Hello,

We are a start-up that runs satellite courses for schools and colleges. We need a working model of a two-unit CubeSat as an open frame, so that a class can see and reach everything inside. The first units should be with teachers this term, and after that we expect about 50 a year. It should be a mid-priced teaching aid: schools will pay for something sturdy, but not for flight hardware.

It must look and measure like the real format: 100 x 100 mm over rails 8.5 mm wide, and no longer than the standard's 227 mm over the rails. With antennas fitted it must go into a storage box 150 x 150 mm inside and 310 mm high, and weigh under 650 g.

Our lessons use two Arduino Uno R3 controllers (68.6 x 53.3 mm), programmed by USB without taking anything apart. A Raspberry Pi (holes 58 x 49 mm) may replace one later. The model finds its position with two separate satellite receivers, and reports it by 433 MHz radio and over the mobile network with a micro-SIM. Please keep a space of 60 x 60 x 25 mm free for a class experiment, and let us add 1.6 mm solar panels to all four sides later.

It should run 10 hours on a charge at a mean draw of 2 W from its battery, and recharge overnight while switched off. A teacher must see at a glance that it is off.

It lives indoors at 10 to 35 °C, among pupils. Expect a hand leaning on top (100 N), a grip on an edge (50 N), a finger on any side bar (30 N), USB plugs pushed in at 35 N and the charger at 30 N, and knocks of 20 g. It will fall off a table one day; the battery must stay put. A stray screwdriver must not start a fire.

A small prototyping workshop will build it. There is no money for moulds, and two people assemble with hand tools.

Regards

---

**What the classroom asks of it**

The brief fixes the section and leaves the inside to me. Pupils' hands set the loads, and the battery sets the risks. At 2 W for 10 hours I need 20 Wh. Two 2.6 Ah lithium cells in series hold 7.4 × 2.6 = 19.2 Wh, just short. Three hold 11.1 × 2.6 = 28.9 Wh, or 14 hours when new, which leaves room for ageing. Three 18650 cells side by side are 56.8 mm wide and 65 mm long, so they lie flat across the bottom, where their weight keeps the tower steady.

**A tower that opens**

A frame printed in one piece would need supports everywhere and would shut the electronics in. Four loose rails would leave squareness to the assembler. I choose two ladder-shaped side frames with three square frames between them, held by twelve M3 screws. The ladders' cross bars lie against the square frames and set their heights. Each screw passes through an ear into a lock nut pressed into a hexagon pocket, so it needs one key and no spanner.

All five are black PETG, printed without tooling. The ladders print flat on their outer faces, so the layers run along the rails and a bending rail doesn't pull them apart. Between the levels each rail is an angle with 3 mm legs, which leaves room for the tray corners; at the screws it is solid, 8.5 mm square.

The longest open rail is 80.5 mm. A 50 N grip at its middle, with the ends taken as free, gives 50 × 80.5 / 4 = 1,006 N mm. Over about 35 mm³ (the angle bends askew) that is 29 MPa, against some 45 MPa for PETG. A 30 N finger on a cross bar gives 30 × 83 / 4 = 623 N mm over 20 mm³, or 31 MPa, again with free ends.

A hand on top presses the top frame onto the upper cross bars. If all 100 N lands on one inner bar, 100 × 47 / 4 = 1,175 N mm over 47 mm³ is 25 MPa. About 80 N then reaches the nearer cross bar: 80 × 83 / 8 = 830 N mm over 27 mm³, 31 MPa. The frame's front and back bars have no cross bar under them. Loaded alone at its middle, one sees 100 × 83 / 4 = 2,075 N mm over 57 mm³, or 36 MPa with free ends.

**The stack inside**

The boards could slide in printed grooves, but a USB plug would push them out. Instead, four columns of hexagon posts on a 65 mm square clamp three trays. That pitch leaves 0.9 mm between the outer cells and the posts, and 2.7 mm beside a controller.

The post lengths follow from what stands between them. The pack with its foam, protection board and cover is 26.8 mm high, and the screw heads of the tray above hang down 2.5 mm: 29.3 mm in a 30 mm gap. Stacked posts and trays scatter in height, so the rail holes are slots with 0.8 mm of play.

The trays are laser-cut 3 mm ABS. Acrylic would cut more cleanly but cracks in a fall. In a 20 g knock the pack, some 155 g, presses with 30 N: 30 × 65 / 4 = 488 N mm on 50 mm of whole plate (75 mm³) is 6.5 MPa. Both controller trays carry the Uno holes and the 58 x 49 mm pattern.

The cellular board plugs onto the lower controller, and the radio board onto the upper one. The whip antenna screws to the radio module, so a knock on it, or its nut being tightened, would work the radio board's spring contacts loose. Two 16 mm posts therefore tie that board to the controller. Above the radio's can, 32 mm stays free up to the top frame, whose inner bars have holes for the experiment. That sets the rails at 216 mm.

One patch antenna lies on top of the frame. The second sits on the radio board in front of the module, so that the module doesn't cover it. Its satellite receiver, 2.5 mm high, is soldered under its small board, in a gap of 3 mm. The other receiver and the mobile module lie on the cellular board. The strip antenna for the mobile network stands on its own stiff lead, wedged in a cleat on the top frame, so that a snag doesn't reach the small plug below.

**A battery among pupils**

The cells are glued to card separators, taped to the tray and tied down twice. The protection board is to balance them, cut off on wrong voltage, current or temperature, and carry a 2 A fuse in its output; the model shows it without these parts yet. None of that helps if a screwdriver bridges the metal strips on the cells themselves. The rear strip between the second and third cells therefore narrows to a link 0.8 x 0.2 x 6.6 mm, about 12 milliohm. A short across the front strips takes in two cells: 8.4 V over some 0.12 ohm is 70 A, and 70² × 0.012 = 59 W should melt the link in about 0.1 s. It melts right beside the card that covers it, so that card is mica; fibre could catch fire. In front, the pack cover comes down over all the strips, to 3 mm past their discs at the sides and below. If it covered only the tabs, bare discs would lie 6.6 mm apart, within reach of one blade.

For off and on, a toggle switch gets knocked and says little from across a room. I use a red plug in a switched barrel socket: in is off, pulled is on. The charger fits the same socket, so charging also switches the satellite off. The socket slants down beside a rail in a solid printed holder. A collar round the rear right post takes part of the 30 N push, so the two foot screws don't carry it alone.

The controllers are to get 7.5 V from a converter, which isn't drawn yet. Straight from a full pack, the upper one's linear regulator would lose (12.6 − 5) × 0.2 = 1.5 W while the radio sends; from 7.5 V through a diode it is about 0.45 W.

**Wiring, building and repair**

The pack's leads hang in slack loops behind it, tied to the rear posts, so its plug can be drawn back by hand. Three leads rise through the notch in the lower controller tray to a terminal block on the cellular board, which is wired before the upper deck goes on. A four-wire lead links the two decks and unplugs at the back.

Assembly runs from the bottom up: inserts and nuts into the frames, the pack on its tray, the lower deck, the middle frame, the upper deck, one ladder, the top frame, the other ladder. Antennas, SIM and pack plug come last, with the red plug in. To change the pack, pull its plug, cut two ties, part the tape and slide it out at the front.

**Against the brief**

- Seeing and reaching inside: met through 83 mm wide bays on all four sides; the pack is covered, and the controllers are seen from the sides, under their plug-on boards.
- Section: met, 100 x 100 mm over 8.5 mm rails. Length: met at 216 mm, but 11 mm short of a true two-unit frame.
- Storage box: met, about 117 x 124 x 276 mm over plug, antennas and screw heads.
- Mass: not shown. The estimate is 575 g against 650 g, but printed solid, as in the strength sums, it comes to about 650 g, without the parts still to be drawn. The infill must be settled; the first unit gets weighed.
- Running time: met on paper, 14 hours with new cells. Recharging: 2.6 Ah at 1 A takes about 3 hours plus the taper, so overnight is met.
- Off at a glance: met by the red plug.
- USB access: met; both sockets face the open front. A 35 N push, 17 mm above the tray, pulls about 12 N on the front pair of standoffs; the tray's bending under it is still to be worked out.
- Position and reporting: both receivers with their patch antennas, the 433 MHz radio, the mobile module and the micro-SIM are fitted; reception is to be tested. The mobile module is a GSM type, so it reports only where such a network still runs. Elsewhere it needs an LTE module, so the buyer must say where the schools are.
- Raspberry Pi: met for holes and width, with 1.3 mm to the posts; missed for power and connection. It would need a 5 V supply of its own, and an adapter for the board that plugs onto the controller it replaces. Both are still to be worked out, and the model has neither.
- Experiment space: met, 60 x 60 mm behind the antenna leads and 32 mm high.
- Panels: met for fixing. Each side has eight M3 screws in brass inserts, long enough for a 1.6 mm panel. Panels need cut-outs at the sockets, the red plug and the whip.
- Hand on top, grip and finger: to be tested. The sums above stay under 45 MPa, but they take the printed bars as solid, and a hand may also press on the top patch.
- Knock of 20 g: met downwards for the battery tray, at 6.5 MPa against some 40 MPa for ABS; the rest to be tested.
- Charger's push and table fall: to be tested.
- Screwdriver short: to be tested, with the cover over the front strips and the mica beside the link.
- Indoors at 10 to 35 °C: met; the pack may charge from 0 to 45 °C, and PETG and ABS soften only above about 70 °C.
- Workshop: no moulds, met. Hand tools: missed in one place, since the battery strips need a spot welder. A battery assembler must therefore supply the whole pack, with the protection board already under the strips' tabs, which adds to price and delivery time.
- First units this term: to be confirmed with the suppliers of boards and parts.
- Price and 50 a year: not costed or planned; both need printing hours and suppliers' quotes.

These weak spots stay open. The lower USB shell comes within 0.14 mm of the cellular board, so the board's underside carries no copper or solder there; taller header bars must widen the gap. A metal experiment would shade the lower patch, so I must ask whether one is planned. The top patch stands 1.5 mm above the rail ends, so a leaning hand meets it first; the rails must grow by 2 mm to stand above it. The cells are unheated, so it isn't for balloon flights.

design.py (build123d, millimetres) builds the pieces and their assembly, and ends with product, the parts list, where each made piece names the folder of its shop programs. Its other words: bodies: what moves as one, the first standing still; joins: how the copies of a body hold; joints: a tree, each at 0 in the pose drawn; after: joints that move first; holds_by: the pair that keeps a setting, or hand, or load; cables: drawn only; order: each copy with the way it comes from, and how far; show: about six seconds of the product at work; comes_out: pulls right out; bends: pressed aside as the other moves; in_place: wound, tied or threaded where it sits; carries: the load of its use; yearly: how many are made in a year; spec: the ratings, loads, sizes and flows of such a product. Part 1 of 2:

FILE: design.py
"""Open-frame 2U CubeSat prototype: a printed frame, three trays, a three-cell pack, two controllers and their radios."""

import math

from build123d import *


# Rails
WIDTH = 100  # over the rails, both ways: the section of a CubeSat deployer
RAIL = 8.5  # rail width of the CubeSat standard
LENGTH = 216  # this model's rails, 11 short of the 2U standard
RAIL_WALL = 3  # legs of the angle between the levels
RAIL_AXIS = (WIDTH - RAIL) / 2
RAIL_INSIDE = WIDTH / 2 - RAIL
CROSS_BAR = 6
CROSS_BAR_DEPTH = 4.5
WINDOW_R = 6.5
EDGE = 0.5  # broken edges and lead-ins
FIT = 0.2  # printed pieces that slide together

# Square frames
FRAME = 99.5
FRAME_BAR = 7
END_H, MIDDLE_H = 7, 13.5
BOTTOM_Z, MIDDLE_Z, TOP_Z = 6.5, 102.5, 202.5  # undersides
INNER_SQUARE, INNER_BAR = 60, 6.5
DIAGONAL = 9
EAR_T, EAR_W, EAR_H, EAR_R = 5.5, 8, 8.5, 3
EAR_SCREW = 4  # from the frame's face to the rail screw
RAIL_PLAY = 0.8  # the rails' holes are slots, which take up the scatter of the stacked posts and trays
LUG_H = 4.5  # the middle frame's lugs for the posts
LUG_CLEAR = 5  # from a post's axis to the full-height corner
PANEL_PITCH = 60
END_ROWS = (END_H / 2,)
MIDDLE_ROWS = (3.5, 10)
M3_CLEAR = 3.4
NUT_AF, NUT_H = 5.5, 2.4  # ISO 4032 M3
LOCK_NUT_H, LOCK_NUT_COLLAR = 4, 5.2  # ISO 10511 M3
TRAP_AF, TRAP_DEPTH, TRAP_LEAD = 5.6, 3.5, 0.3  # hexagon pocket in each ear: a push fit that keeps the lock nut from turning
INSERT_D, INSERT_L, SHORT_INSERT_L = 4, 5.7, 4  # M3 heat-set inserts
SINK_D, SINK_DEPTH = 5.9, 3.2
RAIL_SCREW_Z = (BOTTOM_Z + END_H + EAR_SCREW, MIDDLE_Z + MIDDLE_H + EAR_SCREW, TOP_Z - EAR_SCREW)

# Posts and trays
POST_PITCH = 65
POST_AF, POST_STUD = 5.5, 8
FOOT_POST, CELL_POST, LONG_POST, TOP_POST = 18, 30, 35, 18
TRAY_X, TRAY_Y, TRAY_T, TRAY_R = 91, 93, 3, 5
TRAY_1_Z = BOTTOM_Z + END_H + FOOT_POST
TRAY_2_Z = TRAY_1_Z + TRAY_T + CELL_POST
TRAY_3_Z = MIDDLE_Z + LUG_H + TOP_POST
NOTCH_DEPTH, NOTCH_MOUTH, NOTCH_FLOOR = 12, 74, 46  # the cable way on -x
TRAY_RIM = 7
FRONT_APEX, SIDE_APEX = 10, 16.5  # where the windows' points lie from the middle
BACK_WINDOW = [(0, 10), (20, 30), (14, 35), (-14, 35), (-20, 30)]
TRAY_WINDOW_R = 1.5
STANDOFF_PAD = 9
M25_CLEAR = 2.7
CORNER_HOLES = (78, 85)
SPARE_HOLES, SPARE_Y = (49, 58), 9.5  # Raspberry Pi pattern
DECK = (28, 44)  # the battery tray is left whole here, under the cells
TIE_Y, TIE_SLOT, TIE_SLOT_R = 19, (5, 4.5), 1  # the slots begin under the outer cells' axes, so that the ties pull where the cells press
TIE_W, TIE_T, TIE_HEAD = 2.5, 1, (5, 4.7, 3.6)  # drawn up to 30 N at most

# Battery pack
CELL_D, CELL_L = 18.6, 65  # flat-top 18650, at its largest
CARD_T = 0.5  # insulating card: fibre, but mica behind the cells
SEPARATOR_L, SEPARATOR_H = 60, 6
CELL_PITCH = CELL_D + CARD_T
CAP_D, CAP_H, VENT_D, VENT_DEPTH = 8, 0.3, 10, 1.5  # the plus cap, how far it stands above the can's shoulder, and the vent groove round it
PAD_X, PAD_Y, PAD_T, PAD_GIVE = 44, 34, 2, 0.5  # the pads fill the room between the ties
CELL_Z = TRAY_1_Z + TRAY_T + PAD_T - PAD_GIVE + CELL_D / 2
INSULATOR_D, INSULATOR_BORE, INSULATOR_T = 17, VENT_D, 0.2  # so thin and wide that the welder's electrode presses a strip onto a flush cap too
STRIP_T, STRIP_R = 0.2, 0.5
STRIP_DISC, STRIP_WAIST, TAB_W, TAB_L, TAB_KNEE = 12.5, 8.5, 3, 6, 10
FUSE_W, FUSE_L, FUSE_DROP = 0.8, CELL_PITCH - STRIP_DISC, 7  # the rear strip's link, in the air under the cells' axes: a short across the strips in front (70 A) melts it in 0.1 s
FUSE_TAB_X = 17.5  # that strip's tab rises beside the power socket
GUARD_X, GUARD_Y, GUARD_T = 44, CELL_L - 2 * STRIP_R, 1  # protection board, shorter than any cell
GUARD_Z = CELL_Z + CELL_D / 2 + PAD_T - PAD_GIVE
GUARD_TOP = GUARD_Z + GUARD_T
TAB_RISE = GUARD_TOP - CELL_Z  # the tabs lie on the board, and are soldered once the strips are welded
BEAD_AT, BEAD_D, BEAD_L = (-CELL_PITCH / 2, 23.5), 3, 4  # the thermistor lies on two cells, in the valley between them
BEAD_LEGS, BEAD_WIRE, BEAD_HOLE = 2, 0.4, 0.7
BEAD_Z = CELL_Z + math.sqrt((CELL_D + BEAD_D) ** 2 - CELL_PITCH**2) / 2
COVER_H, COVER_WALL, COVER_FRONT, COVER_ROOF, COVER_GAP = 4.2, 1.2, 2.2, 1, 0.5  # hidden under the next tray
POWER_AT, POWER_WAYS = (6, 24.5), 6  # the plug stands at the open back
POWER_BAR, POWER_FACE, POWER_PIN_L, POWER_TAIL = 3.2, 6, 7.5, 1.8  # 2.54 mm friction-lock header, from its row of holes, its tails clipped
PIN_CARD, PIN_CARD_AT = (24, 6), (CELL_PITCH / 2, POWER_AT[1])  # it lies on two cells, under those tails
POWER_W, POWER_L, POWER_H, POWER_WALL = 15.8, 12.9, 4.8, 1  # its plug
POWER_D, LINK_D = 1.2, 1.1  # 24 and 26 AWG leads
LEAD_BEND, LEAD_PITCH = 4, 1.3  # radius of their bends, and their spacing side by side
LEAD_TIE_Z, SLACK_Y, SLACK_Z = 53, 47.6, 36.5  # they are tied to the rear posts, and hang in loops from there to the plug

# Controllers: Arduino Uno R3, from the middle of the edge with the sockets
UNO_W, UNO_L, PCB = 53.34, 68.58, 1.6
UNO_Y = -26
UNO_OUTLINE = [(26.67, 0), (26.67, 66.04), (24.13, 66.04), (21.59, UNO_L), (-11.18, UNO_L), (-13.72, 66.04), (-25.15, 66.04), (-26.67, 64.52), (-26.67, 0)]
UNO_HOLES, UNO_HOLE = [(24.13, 13.97), (-24.13, 15.24), (-8.89, 66.04), (19.05, 66.04)], 3.2
PITCH, PIN, PIN_HOLE = 2.54, 0.64, 1
UNO_ROWS = [(24.13, 27.94, 8), (24.13, 50.8, 6), (-24.13, 18.8, 10), (-24.13, 45.72, 8)]  # x, first pin, pins
SOCKET_H, SOCKET_MOUTH, PIN_SEAT = 8.5, 1.2, 0.8
GRIP = 0.04  # by which a pin or plug spreads its contact
USB_X, USB_W, USB_H, USB_L, USB_OUT = -11.43, 12, 10.9, 16.2, 6.35  # USB type B
JACK_X, JACK_W, JACK_H, JACK_L, JACK_OUT = 19.05, 8.9, 10.9, 13.2, 1.8  # for a 5.5 x 2.1 plug
STANDOFF, STANDOFF_AF = 10, 4.5
ICSP = [((-1.3, 64.8), 3, 2), ((-18.8, 19), 2, 3)]  # programming headers: place, pins along x and along y
SOLDER_TAIL = 1.5
LOWER_Z = TRAY_2_Z + TRAY_T + STANDOFF
UPPER_Z = TRAY_3_Z + TRAY_T + STANDOFF

# Plug-on boards, in the controllers' coordinates
SHIELD_L, SHIELD_R = 67, 1
HEADER_BAR, HEADER_OUT, HEADER_TAIL = 2.54, 6, 3
STACK_PIN = 15
STACK_POST, STACK_STUD, STACK_HOLES = 16, 6, UNO_HOLES[::2]  # two standoffs take the whip's loads from the radio board to the controller's
SHIELD_TAB = (16, 2.5)  # round the rear one
CELLULAR_Z = LOWER_Z + PCB + SOCKET_H + HEADER_BAR  # behind the middle frame
RED_Z = UPPER_Z + PCB + STACK_POST
CELLULAR_TOP, RED_TOP = CELLULAR_Z + PCB, RED_Z + PCB
TERMINAL_AT, TERMINAL_PITCH, TERMINAL_POLES, TERMINAL_HOLE = (-14.5, 19), 5, 3, 1.3  # its pins stand beside the programming header below
TERMINAL_FRONT, TERMINAL_BACK, TERMINAL_H, TERMINAL_CAGE, TERMINAL_WIRE_Z = 4, 3.6, 10, 3.8, 3.3
TERMINAL_PIN = PCB + 1  # clipped after soldering
PH_PITCH, PH_HOLE, PH_W, PH_H, PH_WALL, PH_FLOOR, PH_MATED = 2, 0.75, 4.5, 6, 0.5, 1.2, 8  # JST PH
PH_PIN, PH_SIDE_H = 0.5, 4.8
PH_REACH = PH_H + PH_PIN / 2  # from the pins of a side-entry socket to its mouth
LINK_LOWER_AT, LINK_UPPER_AT = (-9, 56), (-17.5, SHIELD_L - PH_REACH)  # the upper socket's mouth is at the board's back edge
LINK_LOOP_Y, LINK_LOOP_Z = 14, (105, 120.5)  # the link lead's slack, under the upper tray
SIM_AT, SIM_SOCKET, SIM_FLOOR = (5, SHIELD_L - 0.5), (12.9, 15.45, 1.45), 0.45  # JAE SF53S006VCBR2000, its mouth at the board's back edge
SIM_W, SIM_L, SIM_T, SIM_KEY, SIM_OUT = 12, 15, 0.76, 2.5, 1  # micro-SIM (3FF), and how far it stands out
SIM_NOTCH = 8  # for a fingertip
COAX_AT = [(10, 4), (19, 4)]  # U.FL, strip antenna and top patch
COAX_D, COAX_Z, COAX_NECK = 1.13, 1.7, 3.5
RESET_AT, RESET_W, RESET_BODY, RESET_H, RESET_D, RESET_TRAVEL = (-21, 5), 6, 3.5, 5, 3.5, 0.25
BACKUP_AT, BACKUP_D, BACKUP_H, BACKUP_LEGS = (5.5, 59.5), 11.5, 5, 10  # under the radio module
JUMPER_AT = (19.9, 38)
RECEIVER_AT, RECEIVER_X, RECEIVER_Y, THIN_PCB = (2.5, 16), 38, 26, 0.8  # in front of the radio module, so that nothing lies over its patch
RECEIVER_ROWS = [(side * 17, -1.5 * PITCH, count) for side, count in ((-1, 4), (1, 3))]  # unlike rows key the board: turned round, the supply pin finds no hole
RECEIVER_GAP = 3  # over the 2.5 receiver under its board
RECEIVER_Z = RED_TOP + RECEIVER_GAP
RECEIVER_PATCH_X = 1
RADIO_AT, RADIO_X, RADIO_Y, RADIO_T = (5.5, 50.5), 24, 40, 1.2
RADIO_ROWS = [(x, -4.5 * PITCH, 10) for x in (-4 * PITCH, 4 * PITCH)]
RADIO_GAP = 9  # its headers are soldered into the radio board
RADIO_Z = RED_TOP + RADIO_GAP
CAN_X, CAN_Y, CAN_H = 23, 34, 2.7
GNSS, GNSS_AT = (9.7, 10.1, 2.5), [(-7, 0), (15, 16)]  # satellite receivers: under the receiver board, from its middle, and on the cellular board
GSM, GSM_AT = (17.6, 15.7, 2.3), (5, 36)  # mobile module, on the cellular board

# Whip and its SMA connector (1/4-36), along the connector's axis from the radio's edge
SMA_D, SMA_PITCH, SMA_AF = 6.35, 0.706, 8
SMA_FLANGE, SMA_JACK, SMA_BORE, SMA_BORE_DEPTH = 1.65, 9.5, 4.6, 2
SMA_NUT_AT, SMA_NUT_L, SMA_COLLAR_D, SMA_COLLAR_L, SMA_NECK = 5, 8.5, 5.8, 1.5, 4.5
ELBOW, ELBOW_AT = 7, 22.5
SMA_SLACK, SMA_OFF = 180, 7 * 360  # degrees of the nut that free the whip to swivel, and that take it off
SMA_AT = (RADIO_AT[0] + (RADIO_X - SMA_D) / 2, UNO_Y + RADIO_AT[1] + RADIO_Y / 2, RADIO_Z + RADIO_T + 0.4)
WHIP_L, WHIP_LEAN = 104.5, 2
WHIP_PROFILE = [(4.3, 0), (4.3, 5), (4.8, 5.5), (4.8, 28), (4, 34), (3.7, WHIP_L)]  # radius, height
WHIP_GROOVES, WHIP_TIP_R = (92, 95.5), 3

# Patches, carrier and strip antenna
PATCH, PATCH_T, PATCH_R, PATCH_KEY_R = 25.1, 4, 1.5, 3
PATCH_FEED, PATCH_PIN, PATCH_PIN_L, PATCH_HOLE = (1.75, -1.75), 0.9, 2.4, 0.95
PATCH_SILVER = 19
CARRIER, CARRIER_AT = 27, (26.5, -7)
CARRIER_CAN, CARRIER_CAN_H, CARRIER_CAN_T = 25, 2.6, 0.2
CARRIER_Z = TOP_Z + END_H + CARRIER_CAN_H
CARRIER_LEAD, CARRIER_BRAID = (-3, -6.8), 2.6  # where the lead's core is soldered on, and from there to its braid
AERIAL_L, AERIAL_W = 45, 7.8  # it is soldered to its stiff lead, which the top frame grips just below it
AERIAL_AT, AERIAL_LEAN = (-18.1, -INNER_SQUARE / 2, 210.4), 35
AERIAL_FEED, AERIAL_BRAID = 14.5, 5.5  # solder pads, from the lower end
AERIAL_LEAD_Y = AERIAL_AT[1] - THIN_PCB - COAX_D / 2
CLEAT_X, CLEAT_Z, CLEAT_LEAN = -11, 204.2, 52  # the lead's place and slope in its cleat, on the top frame's inner bar
CLEAT_W, CLEAT_OUT, CLEAT_H = 10, 2.6, 2.5
CLEAT_GROOVE = (0.7, 1.3)  # at its root and at its mouth: the lead is pressed in until it jams

# Arming plug, in a switched 3.5 x 1.35 barrel socket that also takes the charger
ARM_AT, ARM_TILT = (43.5, 25, 50), 48  # where the socket's flange is seated; from plumb
ARM_SECTIONS = [(0, (7, 5)), (10.5, (8.5, 5.5)), (11.5, (10, 6.5)), (16.5, (10, 6.5))]  # the plug widens to a shoulder for the fingers
ARM_BARREL, ARM_PIN, ARM_MOUTH, ARM_DEPTH, ARM_PULL = 3.5, 1.3, 3.9, 9, 18
ARM_FLANGE, ARM_FLANGE_H = 10.2, 1.5
ARM_THREAD, ARM_PITCH, ARM_FLATS, ARM_SOCKET_L, ARM_NUT_AF, ARM_NUT_H = 8, 0.75, 7.3, 12, 10, 2
ARM_TAG, ARM_TAG_PITCH = (1.6, 0.3, 5), 2.6
SLEEVE_D, SLEEVE_OVER = 2.2, 1.5  # heat-shrink tube on each tag, and how far it reaches over the lead
LEAF_W, LEAF_T, LEAF_ROOT, LEAF_CREST, LEAF_PRESS = 2, 0.3, 2.3, -1.5, 0.3  # the sleeve's contact, and how far the plug bends it
HOLDER_W, HOLDER_PANEL, HOLDER_ROOT = 15, 3.5, 6.2  # the panel reaches HOLDER_ROOT from the socket's axis both ways
HOLDER_CORNER, HOLDER_R = 4.5, 1.2
HOLDER_TOE, HOLDER_HOLE_DEPTH = 1, 6
HOLDER_HOLES = [(-3, y) for y in (-4, 4)]
COLLAR_D, COLLAR_BORE, COLLAR_H = 11, 6.6, 11  # round the rear right post, which turns in it
COLLAR_FLAT, COLLAR_MOUTH = 2.4, 5  # it is cut back and open beside the cell
HOLDER_AT = (*ARM_AT[:2], TRAY_1_Z + TRAY_T)

ON = (Align.CENTER, Align.CENTER, Align.MIN)
UNDER = (Align.CENTER, Align.CENTER, Align.MAX)
CORNERS = [(sx, sy) for sx in (-1, 1) for sy in (-1, 1)]
POSTS = [(sx * POST_PITCH / 2, sy * POST_PITCH / 2) for sx, sy in CORNERS]
STANDOFFS = [(x, UNO_Y + y) for x, y in UNO_HOLES]
BOARD_HOLES = STANDOFFS + [(sx * SPARE_HOLES[0] / 2, SPARE_Y + sy * SPARE_HOLES[1] / 2) for sx, sy in CORNERS]
HOLDER_SCREWS = [(HOLDER_AT[0] + x, HOLDER_AT[1] + y) for x, y in HOLDER_HOLES]


def pins_of(rows, at=(0, 0)):
    """Where the pins of header rows stand."""
    return [(at[0] + x, at[1] + y + k * PITCH) for x, y, count in rows for k in range(count)]


def spaced(count, pitch):
    return [(k - (count - 1) / 2) * pitch for k in range(count)]


# Frame

def make_side_frame():
    """A ladder of two rails, lying on its outer face, its length along x."""
    bottom, middle = BOTTOM_Z + END_H, MIDDLE_Z + MIDDLE_H
    blocks = [(0, bottom + EAR_H), (MIDDLE_Z, middle + EAR_H - EDGE), (TOP_Z - EAR_H, LENGTH)]
    windows = [(bottom + CROSS_BAR, middle), (middle + CROSS_BAR, TOP_Z - CROSS_BAR)]
    along = (Align.MIN, Align.CENTER)
    with BuildPart() as side:
        with BuildSketch() as web:
            Rectangle(LENGTH, WIDTH, align=along)
            for start, end in [(0, bottom), *windows, (TOP_Z, LENGTH)]:
                with Locations((start, 0)):
                    Rectangle(end - start, 2 * RAIL_INSIDE, align=along, mode=Mode.SUBTRACT)
            rounded = (windows[0][0], *windows[1])
            fillet([v for v in web.vertices() if any(abs(v.X - x) < 0.01 for x in rounded)], WINDOW_R)
        extrude(amount=RAIL_WALL)
        with BuildSketch():  # the cross bars
            with Locations((bottom, 0), (middle, 0), (TOP_Z - CROSS_BAR, 0)):
                Rectangle(CROSS_BAR, 2 * RAIL_INSIDE, align=along)
        extrude(amount=CROSS_BAR_DEPTH)
        with BuildSketch():  # the rails' second legs, and solid blocks at the three levels
            with Locations((0, (WIDTH - RAIL_WALL) / 2), (0, -(WIDTH - RAIL_WALL) / 2)):
                Rectangle(LENGTH, RAIL_WALL, align=along)
            for start, end in blocks:
                with Locations((start, RAIL_AXIS), (start, -RAIL_AXIS)):
                    Rectangle(end - start, RAIL, align=along)
        extrude(amount=RAIL)
        corners = [e for e in side.edges().filter_by(Axis.X) if abs(e.center().Y) > WIDTH / 2 - 0.01 and e.center().Z < 0.01]
        ends = [e for e in side.edges() if abs(e.center().X - LENGTH / 2) > LENGTH / 2 - 0.01]
        chamfer(corners + ends, EDGE)
        for d, depth in ((M3_CLEAR, RAIL), (SINK_D, SINK_DEPTH)):
            with BuildSketch():
                with Locations(*[(z, s * RAIL_AXIS) for z in RAIL_SCREW_Z for s in (-1, 1)]):
                    SlotCenterToCenter(RAIL_PLAY, d)
            extrude(amount=depth, mode=Mode.SUBTRACT)
    return side.part


def square_frame(height, rows, reach):
    """The outer square with its ears up and its corners notched for the rails; the diagonals reach in to this distance from the middle."""
    with BuildPart() as frame:
        with BuildSketch():
            Rectangle(FRAME, FRAME)
            Rectangle(FRAME - 2 * FRAME_BAR, FRAME - 2 * FRAME_BAR, mode=Mode.SUBTRACT)
            with PolarLocations(reach, 4, 45):
                Rectangle(RAIL_AXIS * 2**0.5 - reach, DIAGONAL, align=(Align.MIN, Align.CENTER))
            with GridLocations(WIDTH, WIDTH, 2, 2):
                Rectangle(2 * RAIL, 2 * (RAIL + FIT), mode=Mode.SUBTRACT)
        extrude(amount=height)
        for turn in (0, 180):
            inner = Plane.YZ.rotated((0, 0, turn)).offset(RAIL_INSIDE - EAR_T)
            screws = [(y, height + EAR_SCREW) for y in (-RAIL_AXIS, RAIL_AXIS)]
            with BuildSketch(inner) as ears:
                with Locations((-RAIL_AXIS, height), (RAIL_AXIS, height)):
                    Rectangle(EAR_W, EAR_H, align=(Align.CENTER, Align.MIN))
                fillet(ears.vertices().group_by(Axis.Y)[-1], EAR_R)
                with Locations(*screws):
                    Circle(M3_CLEAR / 2, mode=Mode.SUBTRACT)
            extrude(amount=EAR_T)
            for flats, depth, taper in ((TRAP_AF, TRAP_DEPTH, 0), (TRAP_AF + 2 * TRAP_LEAD, TRAP_LEAD, 45)):  # the nut's pocket and its lead-in
                with BuildSketch(inner):
                    with Locations(*screws):
                        RegularPolygon(flats / 2, 6, major_radius=False, rotation=30)
                extrude(amount=depth, taper=taper, mode=Mode.SUBTRACT)
        lead_ins = [e for e in frame.edges().filter_by(Axis.Z) if abs(abs(e.center().Y) - RAIL_INSIDE + FIT) < 0.01 and abs(e.center().X) > FRAME / 2 - 0.01]
        chamfer(lead_ins, EDGE)
        for turn in (0, 90, 180, 270):  # holes for the panel screws' inserts
            with BuildSketch(Plane.YZ.rotated((0, 0, turn)).offset(FRAME / 2)):
                with Locations(*[(y, z) for y in spaced(2, PANEL_PITCH) for z in rows]):
                    Circle(INSERT_D / 2)
            extrude(amount=-FRAME_BAR, mode=Mode.SUBTRACT)
    return frame.part


def make_end_frame():
    inside = INNER_SQUARE - 2 * INNER_BAR
    with BuildPart() as frame:
        add(square_frame(END_H, END_ROWS, inside / 2**0.5))
        with BuildSketch():
            Rectangle(INNER_SQUARE, INNER_SQUARE)
            Rectangle(inside, inside, mode=Mode.SUBTRACT)
        extrude(amount=END_H)
        with Locations(*POSTS):
            Cylinder(M3_CLEAR / 2, END_H, align=ON, mode=Mode.SUBTRACT)
        for plane in (Plane.YZ, Plane.XZ):  # a payload hole in each inner bar
            with BuildSketch(plane):
                with Locations((0, END_H / 2)):
                    Circle(M3_CLEAR / 2)
            extrude(amount=INNER_SQUARE / 2, both=True, mode=Mode.SUBTRACT)
        face, shoulder = INNER_SQUARE / 2, END_H - CLEAT_H
        with BuildSketch(Plane.YZ.offset(CLEAT_X)):  # the cleat for the strip antenna's lead, and its wedge groove
            Polygon((face, shoulder - CLEAT_OUT), (face + CLEAT_OUT, shoulder), (face + CLEAT_OUT, END_H), (face, END_H), align=None)
        extrude(amount=CLEAT_W / 2, both=True)
        (root, mouth), lean = CLEAT_GROOVE, math.radians(CLEAT_LEAN)
        with BuildSketch(Plane((CLEAT_X, face, TOP_Z + END_H - CLEAT_Z), (0, 1, 0), (math.cos(lean), 0, math.sin(lean)))):
            Polygon((0, -root / 2), (CLEAT_OUT, -mouth / 2), (CLEAT_OUT, mouth / 2), (0, root / 2), align=None)
        extrude(amount=END_H, both=True, mode=Mode.SUBTRACT)
    return frame.part


def make_middle_frame():
    reach = POST_PITCH / 2**0.5
    with BuildPart() as frame:
        add(square_frame(MIDDLE_H, MIDDLE_ROWS, reach + LUG_CLEAR))
        with BuildSketch():
            with PolarLocations(reach, 4, 45):
                Circle(DIAGONAL / 2)
                Rectangle(LUG_CLEAR, DIAGONAL, align=(Align.MIN, Align.CENTER))
                Circle(M3_CLEAR / 2, mode=Mode.SUBTRACT)
        extrude(amount=LUG_H)
    return frame.part


def tray_plate(board_holes, deck=None):
    """The outline, the windows, which stop at the deck if there is one, and the holes."""
    left, front, right = -TRAY_X / 2, TRAY_Y / 2 - TRAY_RIM, TRAY_X / 2 - TRAY_RIM
    with BuildPart() as tray:
        with BuildSketch() as plate:
            RectangleRounded(TRAY_X, TRAY_Y, TRAY_R)
            Polygon((left, -NOTCH_MOUTH / 2), (left + NOTCH_DEPTH, -NOTCH_FLOOR / 2), (left + NOTCH_DEPTH, NOTCH_FLOOR / 2), (left, NOTCH_MOUTH / 2), align=None, mode=Mode.SUBTRACT)
            fillet([v for v in plate.vertices() if abs(v.Y) < NOTCH_MOUTH / 2 + 0.01], TRAY_R)
        extrude(amount=TRAY_T)
        with BuildSketch() as windows:
            Polygon((0, -FRONT_APEX), (FRONT_APEX - front, -front), (front - FRONT_APEX, -front), align=None)
            Polygon((SIDE_APEX, 0), (right, SIDE_APEX - right), (right, right - SIDE_APEX), align=None)
            Polygon(*BACK_WINDOW, align=None)
            if deck:
                Rectangle(*deck, mode=Mode.SUBTRACT)
            fillet(windows.vertices(), TRAY_WINDOW_R)
            with Locations(*STANDOFFS):
                Circle(STANDOFF_PAD / 2, mode=Mode.SUBTRACT)
        extrude(amount=TRAY_T, mode=Mode.SUBTRACT)
        with BuildSketch():
            with Locations(*POSTS):
                Circle(M3_CLEAR / 2)
            with Locations(*board_holes):
                Circle(M25_CLEAR / 2)
            with GridLocations(*CORNER_HOLES, 2, 2):
                Circle(M25_CLEAR / 2)
        extrude(amount=TRAY_T, mode=Mode.SUBTRACT)
    return tray.part


def make_controller_tray():
    return tray_plate(BOARD_HOLES)


def make_battery_tray():
    with BuildPart() as tray:
        add(tray_plate([(x, y) for x, y in BOARD_HOLES if y > CELL_L / 2], DECK))
        with Locations(*HOLDER_SCREWS):
            Cylinder(STANDOFF_PAD / 2, TRAY_T, align=ON)
        with BuildSketch():
            with Locations(*HOLDER_SCREWS):
                Circle(M3_CLEAR / 2)
            with GridLocations(2 * CELL_PITCH + TIE_SLOT[0], 2 * TIE_Y, 2, 2):
                RectangleRounded(*TIE_SLOT, TIE_SLOT_R)
        extrude(amount=TRAY_T, mode=Mode.SUBTRACT)
    return tray.part


# Fasteners

def pan_screw(length):
    """ISO 7045 M3."""
    with BuildPart() as screw:
        with BuildSketch(Plane.XZ):
            with BuildLine():
                Polyline((1.6, 2.4), (0, 2.4), (0, -length), (1.15, -length), (1.5, 0.35 - length), (1.5, 0), (2.8, 0), (2.8, 1))
                RadiusArc((2.8, 1), (1.6, 2.4), -2)
            make_face()
        revolve(axis=Axis.Z)
        for turn in (0, 90):  # cross recess
            with BuildSketch(Plane.XZ.rotated((0, 0, turn))):
                Polygon((-0.5, 0.8), (0.5, 0.8), (1.5, 2.4), (-1.5, 2.4), align=None)
            extrude(amount=0.35, both=True, mode=Mode.SUBTRACT)
    return screw.part


def cap_screw(d, length, head, key):
    """ISO 4762."""
    with BuildPart() as screw:
        Cylinder(head / 2, d, align=ON)
        Cylinder(d / 2, length, align=UNDER)
        chamfer(screw.edges().group_by(Axis.Z)[0] + screw.edges().group_by(Axis.Z)[-1], d / 10)
        with BuildSketch(Plane.XY.offset(d)):
            RegularPolygon(key / 2, 6, major_radius=False)
        extrude(amount=-d / 2, mode=Mode.SUBTRACT)
    return screw.part


def hexagon(flats, height):
    """A hexagon with turned corners, its flats across y."""
    with BuildPart() as bar:
        Cylinder(0.59 * flats, height, align=ON)
        chamfer(bar.edges().filter_by(GeomType.CIRCLE), 0.08 * flats)
        with BuildSketch():
            RegularPolygon(flats / 2, 6, major_radius=False)
        extrude(amount=height, mode=Mode.INTERSECT)
    return bar.part


def tapped_hexagon(d, flats, height):
    with BuildPart() as nut:
        add(hexagon(flats, height))
        Cylinder(d / 2, height, align=ON, mode=Mode.SUBTRACT)
    return nut.part


def stud_post(length, d=3, flats=POST_AF, stud=POST_STUD):
    """Tapped below, with a stud on top."""
    with BuildPart() as post:
        add(hexagon(flats, length))
        Cylinder(d / 2, stud, align=ON, mode=Mode.SUBTRACT)
        with Locations((0, 0, length)):
            Cylinder(d / 2, stud, align=ON)
        chamfer(post.edges().group_by(Axis.Z)[-1], d / 10)
    return post.part


def heat_set_insert(length):
    with BuildPart() as insert:
        Cylinder(INSERT_D / 2, length, align=UNDER)
        Cylinder(1.5, length, align=UNDER, mode=Mode.SUBTRACT)
    return insert.part


def make_panel_screw():
    return pan_screw(10)


def make_foot_screw():
    return pan_screw(12)


def make_holder_screw():
    return pan_screw(8)


def make_rail_screw():
    return cap_screw(3, 12, 5.5, 2.5)


def make_board_screw():
    return cap_screw(2.5, 6, 4.5, 2)


def make_standoff_screw():
    return cap_screw(2.5, 8, 4.5, 2)


def make_panel_insert():
    return heat_set_insert(INSERT_L)


def make_holder_insert():
    return heat_set_insert(SHORT_INSERT_L)


def make_rail_nut():
    with BuildPart() as nut:
        add(hexagon(NUT_AF, NUT_H))
        Cylinder(LOCK_NUT_COLLAR / 2, LOCK_NUT_H, align=ON)
        fillet(nut.edges().group_by(Axis.Z)[-1], 0.4)
        Cylinder(1.5, LOCK_NUT_H, align=ON, mode=Mode.SUBTRACT)
    return nut.part


def make_standoff():
    return tapped_hexagon(2.5, STANDOFF_AF, STANDOFF)


def make_stack_post():
    return stud_post(STACK_POST, 2.5, STANDOFF_AF, STACK_STUD)


def make_foot_post():
    return stud_post(FOOT_POST)


def make_cell_post():
    return stud_post(CELL_POST)


def make_long_post():
    return stud_post(LONG_POST)


def make_top_post():
    return tapped_hexagon(3, POST_AF, TOP_POST)


# Battery pack

def make_cell():
    with BuildPart() as cell:
        Cylinder(CELL_D / 2, CELL_L - CAP_H, align=ON)
        fillet(cell.edges().filter_by(GeomType.CIRCLE), 0.5)
        with Locations((0, 0, CELL_L - CAP_H)):
            Cylinder(VENT_D / 2, VENT_DEPTH, align=UNDER, mode=Mode.SUBTRACT)
        Cylinder(CAP_D / 2, CELL_L, align=ON)
    return cell.part


def make_insulating_ring():
    with BuildPart() as ring:
        with BuildSketch():
            Circle(INSULATOR_D / 2)
            Circle(INSULATOR_BORE / 2, mode=Mode.SUBTRACT)
        extrude(amount=INSULATOR_T)
    return ring.part


def make_cell_separator():
    with BuildPart() as card:
        with BuildSketch():
            RectangleRounded(SEPARATOR_L, SEPARATOR_H, 1)
        extrude(amount=CARD_T)
    return card.part


def make_pin_card():
    with BuildPart() as card:
        with BuildSketch():
            RectangleRounded(*PIN_CARD, 1)
        extrude(amount=CARD_T)
    return card.part


def make_end_card():
    """It covers all the bare metal behind the cells, up to the protection board; of mica, because the fuse link melts beside it."""
    with BuildPart() as card:
        with BuildSketch():
            SlotCenterToCenter(2 * CELL_PITCH, CELL_D)
            Rectangle(GUARD_X, TAB_RISE - FIT, align=(Align.CENTER, Align.MIN))
        extrude(amount=CARD_T)
    return card.part


def make_foam_pad():
    with BuildPart() as pad:
        with BuildSketch():
            RectangleRounded(PAD_X, PAD_Y, 2)
        extrude(amount=PAD_T)
    return pad.part


def bridge_outline(top):
    """Two discs and their waist, with the tab up to this height."""
    with BuildSketch() as outline:
        with GridLocations(CELL_PITCH, 0, 2, 1):
            Circle(STRIP_DISC / 2)
        Rectangle(CELL_PITCH, STRIP_WAIST)
        Rectangle(TAB_W, top, align=(Align.CENTER, Align.MIN))
    return outline.sketch


def end_tab_outline(top):
    """One disc, and a slanting neck to the tab, which keeps 6 mm from the next disc."""
    with BuildSketch() as outline:
        with Locations((-CELL_PITCH / 2, 0)):
            Circle(STRIP_DISC / 2)
        Polygon((1 - CELL_PITCH / 2, 0), (TAB_W / 2, TAB_KNEE - 0.5), (TAB_W / 2, top), (-TAB_W / 2, top), (-TAB_W / 2, TAB_KNEE), (-CELL_PITCH / 2, TAB_W), align=None)
    return outline.sketch


def fuse_outline(top):
    """Two discs, whose arms the fusible link joins; x = 0 is the tab's axis."""
    from_below = (Align.CENTER, Align.MIN)
    with BuildSketch() as outline:
        with Locations((CELL_PITCH / 2 - FUSE_TAB_X, 0)):
            with Locations((0, -FUSE_DROP - FUSE_W / 2)):
                Rectangle(CELL_PITCH, FUSE_DROP + FUSE_W / 2, align=from_below)
            fillet(outline.vertices().group_by(Axis.Y)[0], FUSE_W)
            with Locations((0, FUSE_W / 2 - FUSE_DROP)):
                RectangleRounded(FUSE_L, STRIP_DISC, EDGE, align=from_below, mode=Mode.SUBTRACT)
            with GridLocations(CELL_PITCH, 0, 2, 1):
                Circle(STRIP_DISC / 2)
        Rectangle(TAB_W, top, align=from_below)
    return outline.sketch


def bent_strip(outline):
    """The outer face lies on z = 0; the tab folds up, over the protection board's edge."""
    start = TAB_RISE - STRIP_R
    with BuildPart() as strip:
        extrude(outline(start), amount=STRIP_T)
        with BuildSketch(Plane.YZ):
            with Locations((start, STRIP_T + STRIP_R)):
                Circle(STRIP_R + STRIP_T)
                Circle(STRIP_R, mode=Mode.SUBTRACT)
                Rectangle(TAB_W, TAB_W, align=(Align.MIN, Align.MAX), mode=Mode.INTERSECT)
            with Locations((TAB_RISE, STRIP_T + STRIP_R)):
                Rectangle(STRIP_T, TAB_L - STRIP_T - STRIP_R, align=(Align.MIN, Align.MIN))
        extrude(amount=TAB_W / 2, both=True)
    return strip.part


def make_bridge_strip():
    return bent_strip(bridge_outline)


def make_end_tab():
    return bent_strip(end_tab_outline)


def make_fuse_strip():
    return bent_strip(fuse_outline)


def make_cell_tie():
    """Drawn round the cells, in under the outer two, through the tray and shut under it; the origin is on the middle cell's axis."""
    below = CELL_Z - TRAY_1_Z
    slant = math.asin(CELL_D / 2 / below)
    x, z = CELL_PITCH + CELL_D / 2 * math.cos(slant), -CELL_D / 2 * math.sin(slant)
    with BuildPart() as tie:
        with BuildSketch(Plane.XZ):
            with BuildLine():
                Polyline((-x, z), (-CELL_PITCH, -below), (CELL_PITCH, -below), (x, z))
                Line((-CELL_PITCH, CELL_D / 2), (CELL_PITCH, CELL_D / 2))
                for side in (-1, 1):
                    TangentArc((side * CELL_PITCH, CELL_D / 2), (side * x, z), tangent=(side, 0))
            bundle = make_face()
            offset(amount=TIE_T)
            add(bundle, mode=Mode.SUBTRACT)
        extrude(amount=TIE_W / 2, both=True)
        with Locations((-CELL_PITCH / 2, 0, -below)):
            Box(*TIE_HEAD, align=UNDER)
    return tie.part


def make_lead_tie():
    """Drawn round a post and the three leads on its rear flat."""
    corner, flat, row = POST_AF / 3**0.5, POST_AF / 2, 1.5 * POWER_D
    with BuildPart() as tie:
        with BuildSketch():
            bundle = Polygon((corner / 2, -flat), (corner, 0), (row, flat + POWER_D), (-row, flat + POWER_D), (-corner, 0), (-corner / 2, -flat), align=None)
            offset(amount=TIE_T)
            add(bundle, mode=Mode.SUBTRACT)
        extrude(amount=TIE_W / 2, both=True)
        with Locations((0, flat + POWER_D)):
            Box(*TIE_HEAD, rotation=(-90, 0, 0), align=ON)
    return tie.part


def bare_board(width, length, thickness, holes=(), align=(Align.CENTER, Align.CENTER)):
    """holes: (diameter, places) for each kind."""
    with BuildPart() as board:
        with BuildSketch():
            RectangleRounded(width, length, SHIELD_R, align=align)
            for d, places in holes:
                with Locations(*places):
                    Circle(d / 2, mode=Mode.SUBTRACT)
        extrude(amount=thickness)
    return board.part


BEAD_PINS = [(BEAD_AT[0], BEAD_AT[1] + y) for y in spaced(2, BEAD_LEGS)]
POWER_PINS = [(POWER_AT[0] + x, POWER_AT[1]) for x in spaced(POWER_WAYS, PITCH)]


def make_protection_board():
    return bare_board(GUARD_X, GUARD_Y, GUARD_T, [(BEAD_HOLE, BEAD_PINS), (PIN_HOLE, POWER_PINS)])


def make_thermistor():
    """Bedded on the cells in thermal paste; the origin is the middle of its bead."""
    with BuildPart() as bead:
        Cylinder(BEAD_D / 2, BEAD_L, rotation=(90, 0, 0))
        fillet(bead.edges().filter_by(GeomType.CIRCLE), 0.6)
        with GridLocations(0, BEAD_LEGS, 1, 2):
            Cylinder(BEAD_WIRE / 2, GUARD_TOP + 0.5 - BEAD_Z, align=ON)
    return bead.part


def make_pack_cover():
    """Its side walls stand on the protection board's rim; an apron hangs in front over the cells' ends and all their strips, and a skirt over the end card. The origin is on the board's top."""
    front, back = -CELL_L / 2 - COVER_GAP - COVER_FRONT, CELL_L / 2 + STRIP_T + CARD_T + COVER_GAP
    from_front = (Align.CENTER, Align.MIN, Align.MIN)
    with BuildPart() as cover:
        with Locations((0, front)):
            Box(GUARD_X, back + COVER_WALL - front, COVER_H, align=from_front)
        chamfer(cover.edges().group_by(Axis.Z)[-1], EDGE)
        with Locations((0, front + COVER_FRONT)):
            Box(GUARD_X - 2 * COVER_WALL, back - front - COVER_FRONT, COVER_H - COVER_ROOF, align=from_front, mode=Mode.SUBTRACT)
        with Locations((0, back, -GUARD_T)):
            Box(GUARD_X, COVER_WALL, GUARD_T, align=from_front)
        rim, side, low = GUARD_X / 2, CELL_PITCH + CELL_D / 2, CELL_Z - CELL_D / 2 - GUARD_TOP
        shoulder = rim - side - GUARD_T  # it widens at 45 degrees, to print without supports
        with BuildSketch(Plane.XZ.offset(-front)) as apron:
            Polygon((-rim, 0), (-rim, -GUARD_T), (-side, shoulder), (-side, low), (side, low), (side, shoulder), (rim, -GUARD_T), (rim, 0), align=None)
            fillet(apron.vertices().group_by(Axis.Y)[0], 1)
        extrude(amount=-COVER_FRONT)
        with Locations((POWER_AT[0], POWER_AT[1] + POWER_FACE - POWER_BAR - COVER_GAP, -GUARD_T)):  # room for the power socket
            Box(POWER_W + 2 * COVER_GAP, POWER_L, GUARD_T + COVER_H, align=from_front, mode=Mode.SUBTRACT)
        with Locations((POWER_AT[0] - POWER_W / 2 - COVER_GAP, back)):  # a cheek beside it stands on the board, and carries the skirt
            Box(COVER_WALL, POWER_PIN_L, COVER_H - COVER_ROOF, align=(Align.MAX, Align.MAX, Align.MIN))
    return cover.part


def make_power_socket():
    """Its pins point along y, under the wall that locks and keys the plug; the origin is on the board, amid its row of holes."""
    from_back = (Align.CENTER, Align.MIN, Align.MIN)
    with BuildPart() as socket:
        with Locations((0, POWER_FACE - POWER_BAR)):
            Box(POWER_WAYS * PITCH, POWER_BAR, POWER_H, align=from_back)
            with Locations((0, 0, POWER_H)):
                Box((POWER_WAYS - 1) * PITCH, POWER_BAR + POWER_PIN_L, POWER_WALL, align=from_back)
        with Locations((0, -PIN / 2, (POWER_H - PIN) / 2)), GridLocations(PITCH, 0, POWER_WAYS, 1):
            Box(PIN, PIN / 2 + POWER_FACE + POWER_PIN_L, PIN, align=from_back)
            Box(PIN, PIN, (POWER_H - PIN) / 2 + POWER_TAIL, align=(Align.CENTER, Align.MIN, Align.MAX))
    return socket.part


def make_power_plug():
    """Its whole length is free for the fingers; two ribs beside the socket's wall let it on one way only."""
    rib, centred = (POWER_W - (POWER_WAYS - 1) * PITCH) / 2 - FIT, (Align.CENTER, Align.MIN, Align.CENTER)
    with BuildPart() as plug:
        with Locations((0, POWER_FACE, POWER_H / 2)):
            Box(POWER_W, POWER_L, POWER_H - FIT, align=centred)
            with Locations((0, 0, POWER_H / 2)), GridLocations(POWER_W - rib, 0, 2, 1):
                Box(rib, POWER_L, 2 * POWER_WALL, align=centred)
            with GridLocations(PITCH, 0, POWER_WAYS, 1):
                Box(PIN - GRIP, POWER_PIN_L + EDGE, PIN - GRIP, align=centred, mode=Mode.SUBTRACT)
                Box(SOCKET_MOUTH, EDGE, SOCKET_MOUTH, align=centred, mode=Mode.SUBTRACT)
                with Locations((0, POWER_L - 1)):
                    Box(1.8, 1, 2.4, align=centred, mode=Mode.SUBTRACT)
    return plug.part


# Arming socket and plug: z points out of the socket, from the seat of its flange

def make_socket_holder():
    """A foot on the battery tray, a slanting panel, which the socket's flange and nut clamp, and a collar, which leads the plug's push into the post.
    The origin is on the tray, under the flange's seat."""
    post = (POSTS[-1][0] - HOLDER_AT[0], POSTS[-1][1] - HOLDER_AT[1])
    tilt = math.radians(ARM_TILT)
    seat = Plane((0, 0, ARM_AT[2] - HOLDER_AT[2]), (math.cos(tilt), 0, math.sin(tilt)), (math.sin(tilt), 0, -math.cos(tilt)))
    front, back = (seat.from_local_coords((-HOLDER_ROOT, 0, z)) for z in (0, -HOLDER_PANEL))
    with BuildPart() as holder:
        with BuildSketch(Plane.XZ):
            Polygon((back.X, 0), (HOLDER_TOE, 0), (HOLDER_TOE, front.Z - (HOLDER_TOE - front.X) / math.tan(tilt)), (front.X, front.Z), (back.X, back.Z), align=None)
        extrude(amount=HOLDER_W / 2, both=True)
        with BuildSketch(seat) as panel:
            Rectangle(2 * HOLDER_ROOT, HOLDER_W)
            chamfer(panel.vertices().group_by(Axis.X)[-1], HOLDER_CORNER)
        extrude(amount=-HOLDER_PANEL)
        fillet(holder.edges().filter_by(Axis.Y).sort_by(Axis.Z)[-2:], HOLDER_R)
        with BuildSketch():
            with Locations(post):
                Circle(COLLAR_D / 2)
                Rectangle(front.X - EDGE - post[0], COLLAR_D, align=(Align.MIN, Align.CENTER))
                Circle(COLLAR_BORE / 2, mode=Mode.SUBTRACT)
                with Locations((-COLLAR_FLAT, 0)):
                    Rectangle(COLLAR_D, COLLAR_D, align=(Align.MAX, Align.CENTER), mode=Mode.SUBTRACT)
                Rectangle(COLLAR_D, COLLAR_MOUTH, align=(Align.MAX, Align.CENTER), mode=Mode.SUBTRACT)
        extrude(amount=COLLAR_H)
        with Locations((*post, COLLAR_H)):  # lead-in
            Cone(COLLAR_BORE / 2, COLLAR_BORE / 2 + EDGE, EDGE, align=UNDER, mode=Mode.SUBTRACT)
        with BuildSketch(seat):  # two flats keep the socket from turning
            Circle(ARM_THREAD / 2 + FIT)
            Rectangle(HOLDER_W, ARM_FLATS + FIT, mode=Mode.INTERSECT)
        extrude(amount=-HOLDER_PANEL, mode=Mode.SUBTRACT)
        with Locations(*HOLDER_HOLES):
            Cylinder(INSERT_D / 2, HOLDER_HOLE_DEPTH, align=ON, mode=Mode.SUBTRACT)
    return holder.part


def make_arming_socket():
    with BuildPart() as socket:
        with BuildSketch():
            Circle(ARM_THREAD / 2)
            Rectangle(ARM_THREAD, ARM_FLATS, mode=Mode.INTERSECT)
        extrude(amount=-ARM_SOCKET_L)
        Cylinder(ARM_FLANGE / 2, ARM_FLANGE_H, align=ON)
        with Locations((0, 0, ARM_FLANGE_H)):
            Cylinder(ARM_MOUTH / 2, ARM_DEPTH, align=UNDER, mode=Mode.SUBTRACT)
        chamfer(socket.edges().group_by(Axis.Z)[-1], EDGE)
        Box(LEAF_ROOT + 2 * LEAF_T, LEAF_W + FIT, ARM_DEPTH - ARM_FLANGE_H, align=(Align.MIN, Align.CENTER, Align.MAX), mode=Mode.SUBTRACT)  # room for the leaf
    return socket.part


def make_arming_contacts():
    """The centre pin, and the tags of switch, centre and sleeve; the switch is shut to the sleeve until a plug goes in."""
    with BuildPart() as contacts:
        with Locations((0, 0, ARM_FLANGE_H - ARM_DEPTH)):
            Cylinder(ARM_PIN / 2, ARM_DEPTH - 1, align=ON)
        fillet(contacts.edges().group_by(Axis.Z)[-1], 0.4)
        with Locations((0, 0, -ARM_SOCKET_L)), GridLocations(0, ARM_TAG_PITCH, 1, 3):
            Box(*ARM_TAG, align=UNDER)
    return contacts.part


def make_tag_sleeve():
    """As shrunk over a tag and its soldered lead; the origin is at the tag's root."""
    with BuildPart() as sleeve:
        Cylinder(SLEEVE_D / 2, ARM_TAG[2] + SLEEVE_OVER, align=UNDER)
        Box(*ARM_TAG, align=UNDER, mode=Mode.SUBTRACT)
        with Locations((0, 0, -ARM_TAG[2])):
            Cylinder(POWER_D / 2, SLEEVE_OVER, align=UNDER, mode=Mode.SUBTRACT)
    return sleeve.part


def make_arming_leaf():
    """Drawn unbent, so that its crest lies in the plug."""
    path = [(LEAF_ROOT, ARM_FLANGE_H - ARM_DEPTH), (ARM_BARREL / 2 - LEAF_PRESS, LEAF_CREST), (ARM_MOUTH / 2, LEAF_CREST + 1)]
    with BuildPart() as leaf:
        with BuildSketch(Plane.XZ):
            Polygon(*[(x + LEAF_T, z) for x, z in path], *reversed(path), align=None)
        extrude(amount=LEAF_W / 2, both=True)
    return leaf.part


def make_arming_nut():
    return tapped_hexagon(ARM_THREAD, ARM_NUT_AF, ARM_NUT_H)


def make_arming_plug():
    """All plastic: while it is in, it holds the socket's switch open and the satellite off. It is pulled to run."""
    with BuildPart() as plug:
        for z, section in ARM_SECTIONS:
            with BuildSketch(Plane.XY.offset(ARM_FLANGE_H + z)):
                RectangleRounded(*section, section[1] / 3)
        loft(ruled=True)
        fillet(plug.edges().group_by(Axis.Z)[-1], 1.2)
        with Locations((0, 0, ARM_FLANGE_H)):
            Cylinder(ARM_BARREL / 2, ARM_DEPTH - EDGE, align=UNDER)
            chamfer(plug.edges().group_by(Axis.Z)[0], 0.4)
            Cylinder(ARM_PIN / 2 + 0.1, ARM_DEPTH, align=UNDER, mode=Mode.SUBTRACT)
    return plug.part


# Headers

def socket_strips(rows, height):
    with BuildPart() as strips:
        for x, y, count in rows:
            with Locations((x, y + (count - 1) * PITCH / 2)):
                Box(PITCH, count * PITCH, height, align=ON)
        with Locations(*[(x, y, height) for x, y in pins_of(rows)]):
            Box(PIN - GRIP, PIN - GRIP, height, align=UNDER, mode=Mode.SUBTRACT)
            Box(SOCKET_MOUTH, SOCKET_MOUTH, EDGE, align=UNDER, mode=Mode.SUBTRACT)
    return strips.part


def header_pins(rows, low, high):
    with BuildPart() as pins:
        with Locations(*[(x, y, low) for x, y in pins_of(rows)]):
            Box(PIN, PIN, high - low, align=ON)
    return pins.part


def header_bars(rows, height=HEADER_BAR):
    with BuildPart() as bars:
        with BuildSketch():
            for x, y, count in rows:
                with Locations((x, y + (count - 1) * PITCH / 2)):
                    Rectangle(PITCH, count * PITCH)
            with Locations(*pins_of(rows)):
                Rectangle(PIN - GRIP, PIN - GRIP, mode=Mode.SUBTRACT)
        extrude(amount=height)
    return bars.part


def make_stacking_sockets():
    return socket_strips(UNO_ROWS, SOCKET_H)


def make_stacking_pins():
    return header_pins(UNO_ROWS, -STACK_PIN, PIN_SEAT)


def make_shield_header_bars():
    return header_bars(UNO_ROWS)


def make_shield_header_pins():
    return header_pins(UNO_ROWS, -HEADER_OUT, HEADER_BAR + HEADER_TAIL)


def make_receiver_header_bars():
    return header_bars(RECEIVER_ROWS, RECEIVER_GAP)


def make_receiver_header_pins():
    return header_pins(RECEIVER_ROWS, -HEADER_TAIL, RECEIVER_GAP + 2 * THIN_PCB)


JUMPER_ROW = [(0, -PITCH / 2, 2)]


def make_jumper_header_bar():
    return header_bars(JUMPER_ROW)

def make_jumper_header_pins():
    return header_pins(JUMPER_ROW, -HEADER_TAIL, HEADER_BAR + HEADER_OUT - EDGE)


def make_jumper():
    with BuildPart() as jumper:
        with BuildSketch():
            RectangleRounded(PITCH, 2 * PITCH, 0.3)
            with Locations(*pins_of(JUMPER_ROW)):
                Rectangle(PIN - GRIP, PIN - GRIP, mode=Mode.SUBTRACT)
        extrude(amount=HEADER_OUT)
    return jumper.part


# Controller, as sold

def make_controller_board():
    with BuildPart() as board:
        with BuildSketch():
            Polygon(*UNO_OUTLINE, align=None)
            with Locations(*UNO_HOLES):
                Circle(UNO_HOLE / 2, mode=Mode.SUBTRACT)
        extrude(amount=PCB)
    return board.part


def make_controller_sockets():
    return socket_strips(UNO_ROWS, SOCKET_H)


USB_MOUTH = Plane.XZ.offset(USB_OUT).shift_origin((USB_X, -USB_OUT, USB_H / 2))


def make_controller_usb_shell():
    with BuildPart() as shell:
        with BuildSketch(USB_MOUTH):
            RectangleRounded(USB_W, USB_H, 0.5)
        extrude(amount=-USB_L)
        with BuildSketch(USB_MOUTH) as mouth:
            Rectangle(8.45, 7.78)
            chamfer(mouth.vertices().group_by(Axis.Y)[-1], 1.4)
        extrude(amount=-9, mode=Mode.SUBTRACT)
    return shell.part


def make_controller_usb_tongue():
    with BuildPart() as tongue:
        with BuildSketch(USB_MOUTH.offset(-9)):
            Rectangle(5.6, 3.2)
        extrude(amount=8.4)
    return tongue.part


def make_controller_jack():
    face = Plane.XZ.offset(JACK_OUT).shift_origin((JACK_X, -JACK_OUT, JACK_H - JACK_W / 2))
    with BuildPart() as jack:
        with Locations((JACK_X, -JACK_OUT)):
            Box(JACK_W, 3.5, JACK_H, align=(Align.CENTER, Align.MIN, Align.MIN))
            Box(JACK_W - 1, JACK_L, JACK_H - JACK_W / 2, align=(Align.CENTER, Align.MIN, Align.MIN))
        with BuildSketch(face):
            Circle(JACK_W / 2 - 0.5)
        extrude(amount=-JACK_L)
        with BuildSketch(face):
            Circle(6.3 / 2)
            Circle(1, mode=Mode.SUBTRACT)
        extrude(amount=-9.5, mode=Mode.SUBTRACT)
    return jack.part


def make_controller_chips():
    """Processor in its socket, USB bridge, regulator, diode, fuse, programming headers and reset switch."""
    chips = [(10.2, 46.4, 10, 35.6, 7.5), (-8, 20, 5, 5, 1), (9, 7.5, 6.5, 3.5, 1.7), (22.5, 22, 2.7, 4.5, 2.2), (0, 5, 3.2, 4.6, 1), (-22.5, 6, 6, 6, 3.5)]
    chips += [(*at, across * PITCH, along * PITCH, HEADER_BAR) for at, across, along in ICSP]
    with BuildPart() as parts:
        for x, y, *size in chips:
            with Locations((x, y)):
                Box(*size, align=ON)
    return parts.part


def make_controller_pins():
    """The programming headers' pins, and the sockets' soldered ends under the board."""
    with BuildPart() as pins:
        for at, across, along in ICSP:
            with Locations((*at, HEADER_BAR)), GridLocations(PITCH, PITCH, across, along):
                Box(PIN, PIN, HEADER_OUT, align=ON)
        with Locations(*[(x, y, -PCB) for x, y in pins_of(UNO_ROWS)]):
            Cone(PIN / 2, PIN, SOLDER_TAIL, align=UNDER)
    return pins.part


def make_controller_cans():
    """Two electrolytic capacitors and the crystal."""
    with BuildPart() as cans:
        with BuildSketch():
            with Locations((17.5, 18), (17.5, 25)):
                Circle(6.3 / 2)
        extrude(amount=5.4)
        with BuildSketch():
            with Locations((0.5, 19)):
                SlotOverall(11, 4.5, rotation=90)
        extrude(amount=3.5)
        fillet(cans.faces().filter_by(Plane.XY).filter_by(lambda face: face.center().Z > 1).edges(), 0.4)
    return cans.part


# Plug-on boards and what stands on them

def ph_pins(at, ways):
    return [(at[0] + x, at[1]) for x in spaced(ways, PH_PITCH)]


def make_cellular_board():
    """Its underside carries no copper or solder over the controller's USB shell, which comes within 0.14."""
    terminals = [(TERMINAL_AT[0], TERMINAL_AT[1] + y) for y in spaced(TERMINAL_POLES, TERMINAL_PITCH)]
    holes = [(PIN_HOLE, pins_of(UNO_ROWS)), (TERMINAL_HOLE, terminals), (PH_HOLE, ph_pins(LINK_LOWER_AT, 4))]
    return bare_board(UNO_W, SHIELD_L, PCB, holes, (Align.CENTER, Align.MIN))


def make_radio_board():
    backup = [(BACKUP_AT[0], BACKUP_AT[1] + y) for y in spaced(2, BACKUP_LEGS)]
    pins = pins_of(UNO_ROWS) + pins_of(RECEIVER_ROWS, RECEIVER_AT) + pins_of(RADIO_ROWS, RADIO_AT) + pins_of(JUMPER_ROW, JUMPER_AT) + backup
    with BuildPart() as board:
        with BuildSketch() as plan:
            Rectangle(UNO_W, SHIELD_L, align=(Align.CENTER, Align.MIN))
            with Locations((STACK_HOLES[1][0], SHIELD_L)):
                Trapezoid(*SHIELD_TAB, 45, align=(Align.CENTER, Align.MIN))
            fillet(plan.vertices(), SHIELD_R)
            for d, places in ((PIN_HOLE, pins), (PH_HOLE, ph_pins(LINK_UPPER_AT, 4)), (M25_CLEAR, STACK_HOLES)):
                with Locations(*places):
                    Circle(d / 2, mode=Mode.SUBTRACT)
        extrude(amount=PCB)
    return board.part


def make_receiver_board():
    feed = (RECEIVER_PATCH_X + PATCH_FEED[0], PATCH_FEED[1])
    return bare_board(RECEIVER_X, RECEIVER_Y, THIN_PCB, [(PIN_HOLE, pins_of(RECEIVER_ROWS)), (PATCH_HOLE, [feed])])


def make_patch_carrier():
    return bare_board(CARRIER, CARRIER, THIN_PCB, [(PATCH_HOLE, [PATCH_FEED])])


def make_strip_antenna():
    with BuildPart() as strip:
        Box(AERIAL_L, AERIAL_W, THIN_PCB, align=(Align.MAX, Align.CENTER, Align.MIN))
    return strip.part


def make_patch():
    with BuildPart() as patch:
        with BuildSketch() as plan:
            Rectangle(PATCH, PATCH)
            key, *others = plan.vertices().sort_by(Axis((0, 0, 0), (1, -1, 0)))
            fillet(others, PATCH_R)
            fillet(plan.vertices().sort_by_distance(key)[0], PATCH_KEY_R)
        extrude(amount=PATCH_T)
        chamfer(patch.edges().group_by(Axis.Z)[-1], 0.3)
        with Locations(PATCH_FEED):
            Cylinder(PATCH_HOLE / 2, PATCH_T, align=ON, mode=Mode.SUBTRACT)
    return patch.part


def make_patch_electrode():
    """The fired silver, and the pin that feeds it through the ceramic."""
    with BuildPart() as silver:
        with BuildSketch() as plan:
            Rectangle(PATCH_SILVER, PATCH_SILVER)
            chamfer(plan.vertices(), 1.2)
        extrude(amount=0.1)
        with Locations(PATCH_FEED):
            Cylinder(1.1, 0.6, align=ON)
        fillet(silver.edges().group_by(Axis.Z)[-1], 0.4)
        with Locations(PATCH_FEED):
            Cylinder(PATCH_PIN / 2, PATCH_T + PATCH_PIN_L, align=UNDER)
    return silver.part


def make_carrier_can():
    with BuildPart() as can:
        Box(CARRIER_CAN, CARRIER_CAN, CARRIER_CAN_H, align=UNDER)
        fillet(can.edges().filter_by(Axis.Z), 0.6)
        offset(amount=-CARRIER_CAN_T, openings=can.faces().sort_by(Axis.Z)[-1])
        with Locations((CARRIER_LEAD[0], -CARRIER_CAN / 2)):
            Box(2.4, 1, 1.8, align=UNDER, mode=Mode.SUBTRACT)  # the lead's way out
    return can.part


def make_terminal_housing():
    with BuildPart() as housing:
        with BuildSketch(Plane.YZ):
            Polygon((-TERMINAL_FRONT, 0), (TERMINAL_BACK, 0), (TERMINAL_BACK, 6.4), (TERMINAL_BACK - 0.4, TERMINAL_H), (1.4 - TERMINAL_FRONT, TERMINAL_H), (-TERMINAL_FRONT, 6.4), align=None)
        extrude(amount=TERMINAL_POLES * TERMINAL_PITCH / 2, both=True)
        with GridLocations(TERMINAL_PITCH, 1, TERMINAL_POLES, 1):
            with Locations((0, -TERMINAL_FRONT, 1.2)):
                Box(TERMINAL_CAGE, TERMINAL_FRONT + 2.4, 5.2, align=(Align.CENTER, Align.MIN, Align.MIN), mode=Mode.SUBTRACT)
            with Locations((0, 0, 6)):
                Cylinder(1.9, TERMINAL_H, align=ON, mode=Mode.SUBTRACT)
            Cylinder(0.55, 4, mode=Mode.SUBTRACT)
    return housing.part


def make_terminal_clamps():
    """Cages, pins and screws."""
    with BuildPart() as clamps:
        with GridLocations(TERMINAL_PITCH, 1, TERMINAL_POLES, 1):
            with Locations((0, 0, 1.2)):
                Box(TERMINAL_CAGE, 4.8, 5.2, align=ON)
                Cylinder(0.5, TERMINAL_PIN + 1.2, align=UNDER)
            with Locations((0, 0, 2)):
                Box(TERMINAL_CAGE - 1.4, 6, 3.2, align=ON, mode=Mode.SUBTRACT)
            with Locations((0, 0, 4)):
                Cylinder(1.1, 2.4, align=ON)
            with Locations((0, 0, 6.4)):
                Cylinder(1.8, 1.8, align=ON)
            with Locations((0, 0, 8.2)):
                Box(4, 0.6, 1.6, mode=Mode.SUBTRACT)
    return clamps.part


def ph_housing(ways):
    length = (ways + 1) * PH_PITCH
    with BuildPart() as housing:
        Box(length, PH_W, PH_H, align=ON)
        with Locations((0, 0, PH_FLOOR)):
            Box(length - 2 * PH_WALL, PH_W - 2 * PH_WALL, PH_H, align=ON, mode=Mode.SUBTRACT)
            Box(PH_PITCH, PH_W, PH_H, align=(Align.CENTER, Align.MIN, Align.MIN), mode=Mode.SUBTRACT)  # keyway
    return housing.part
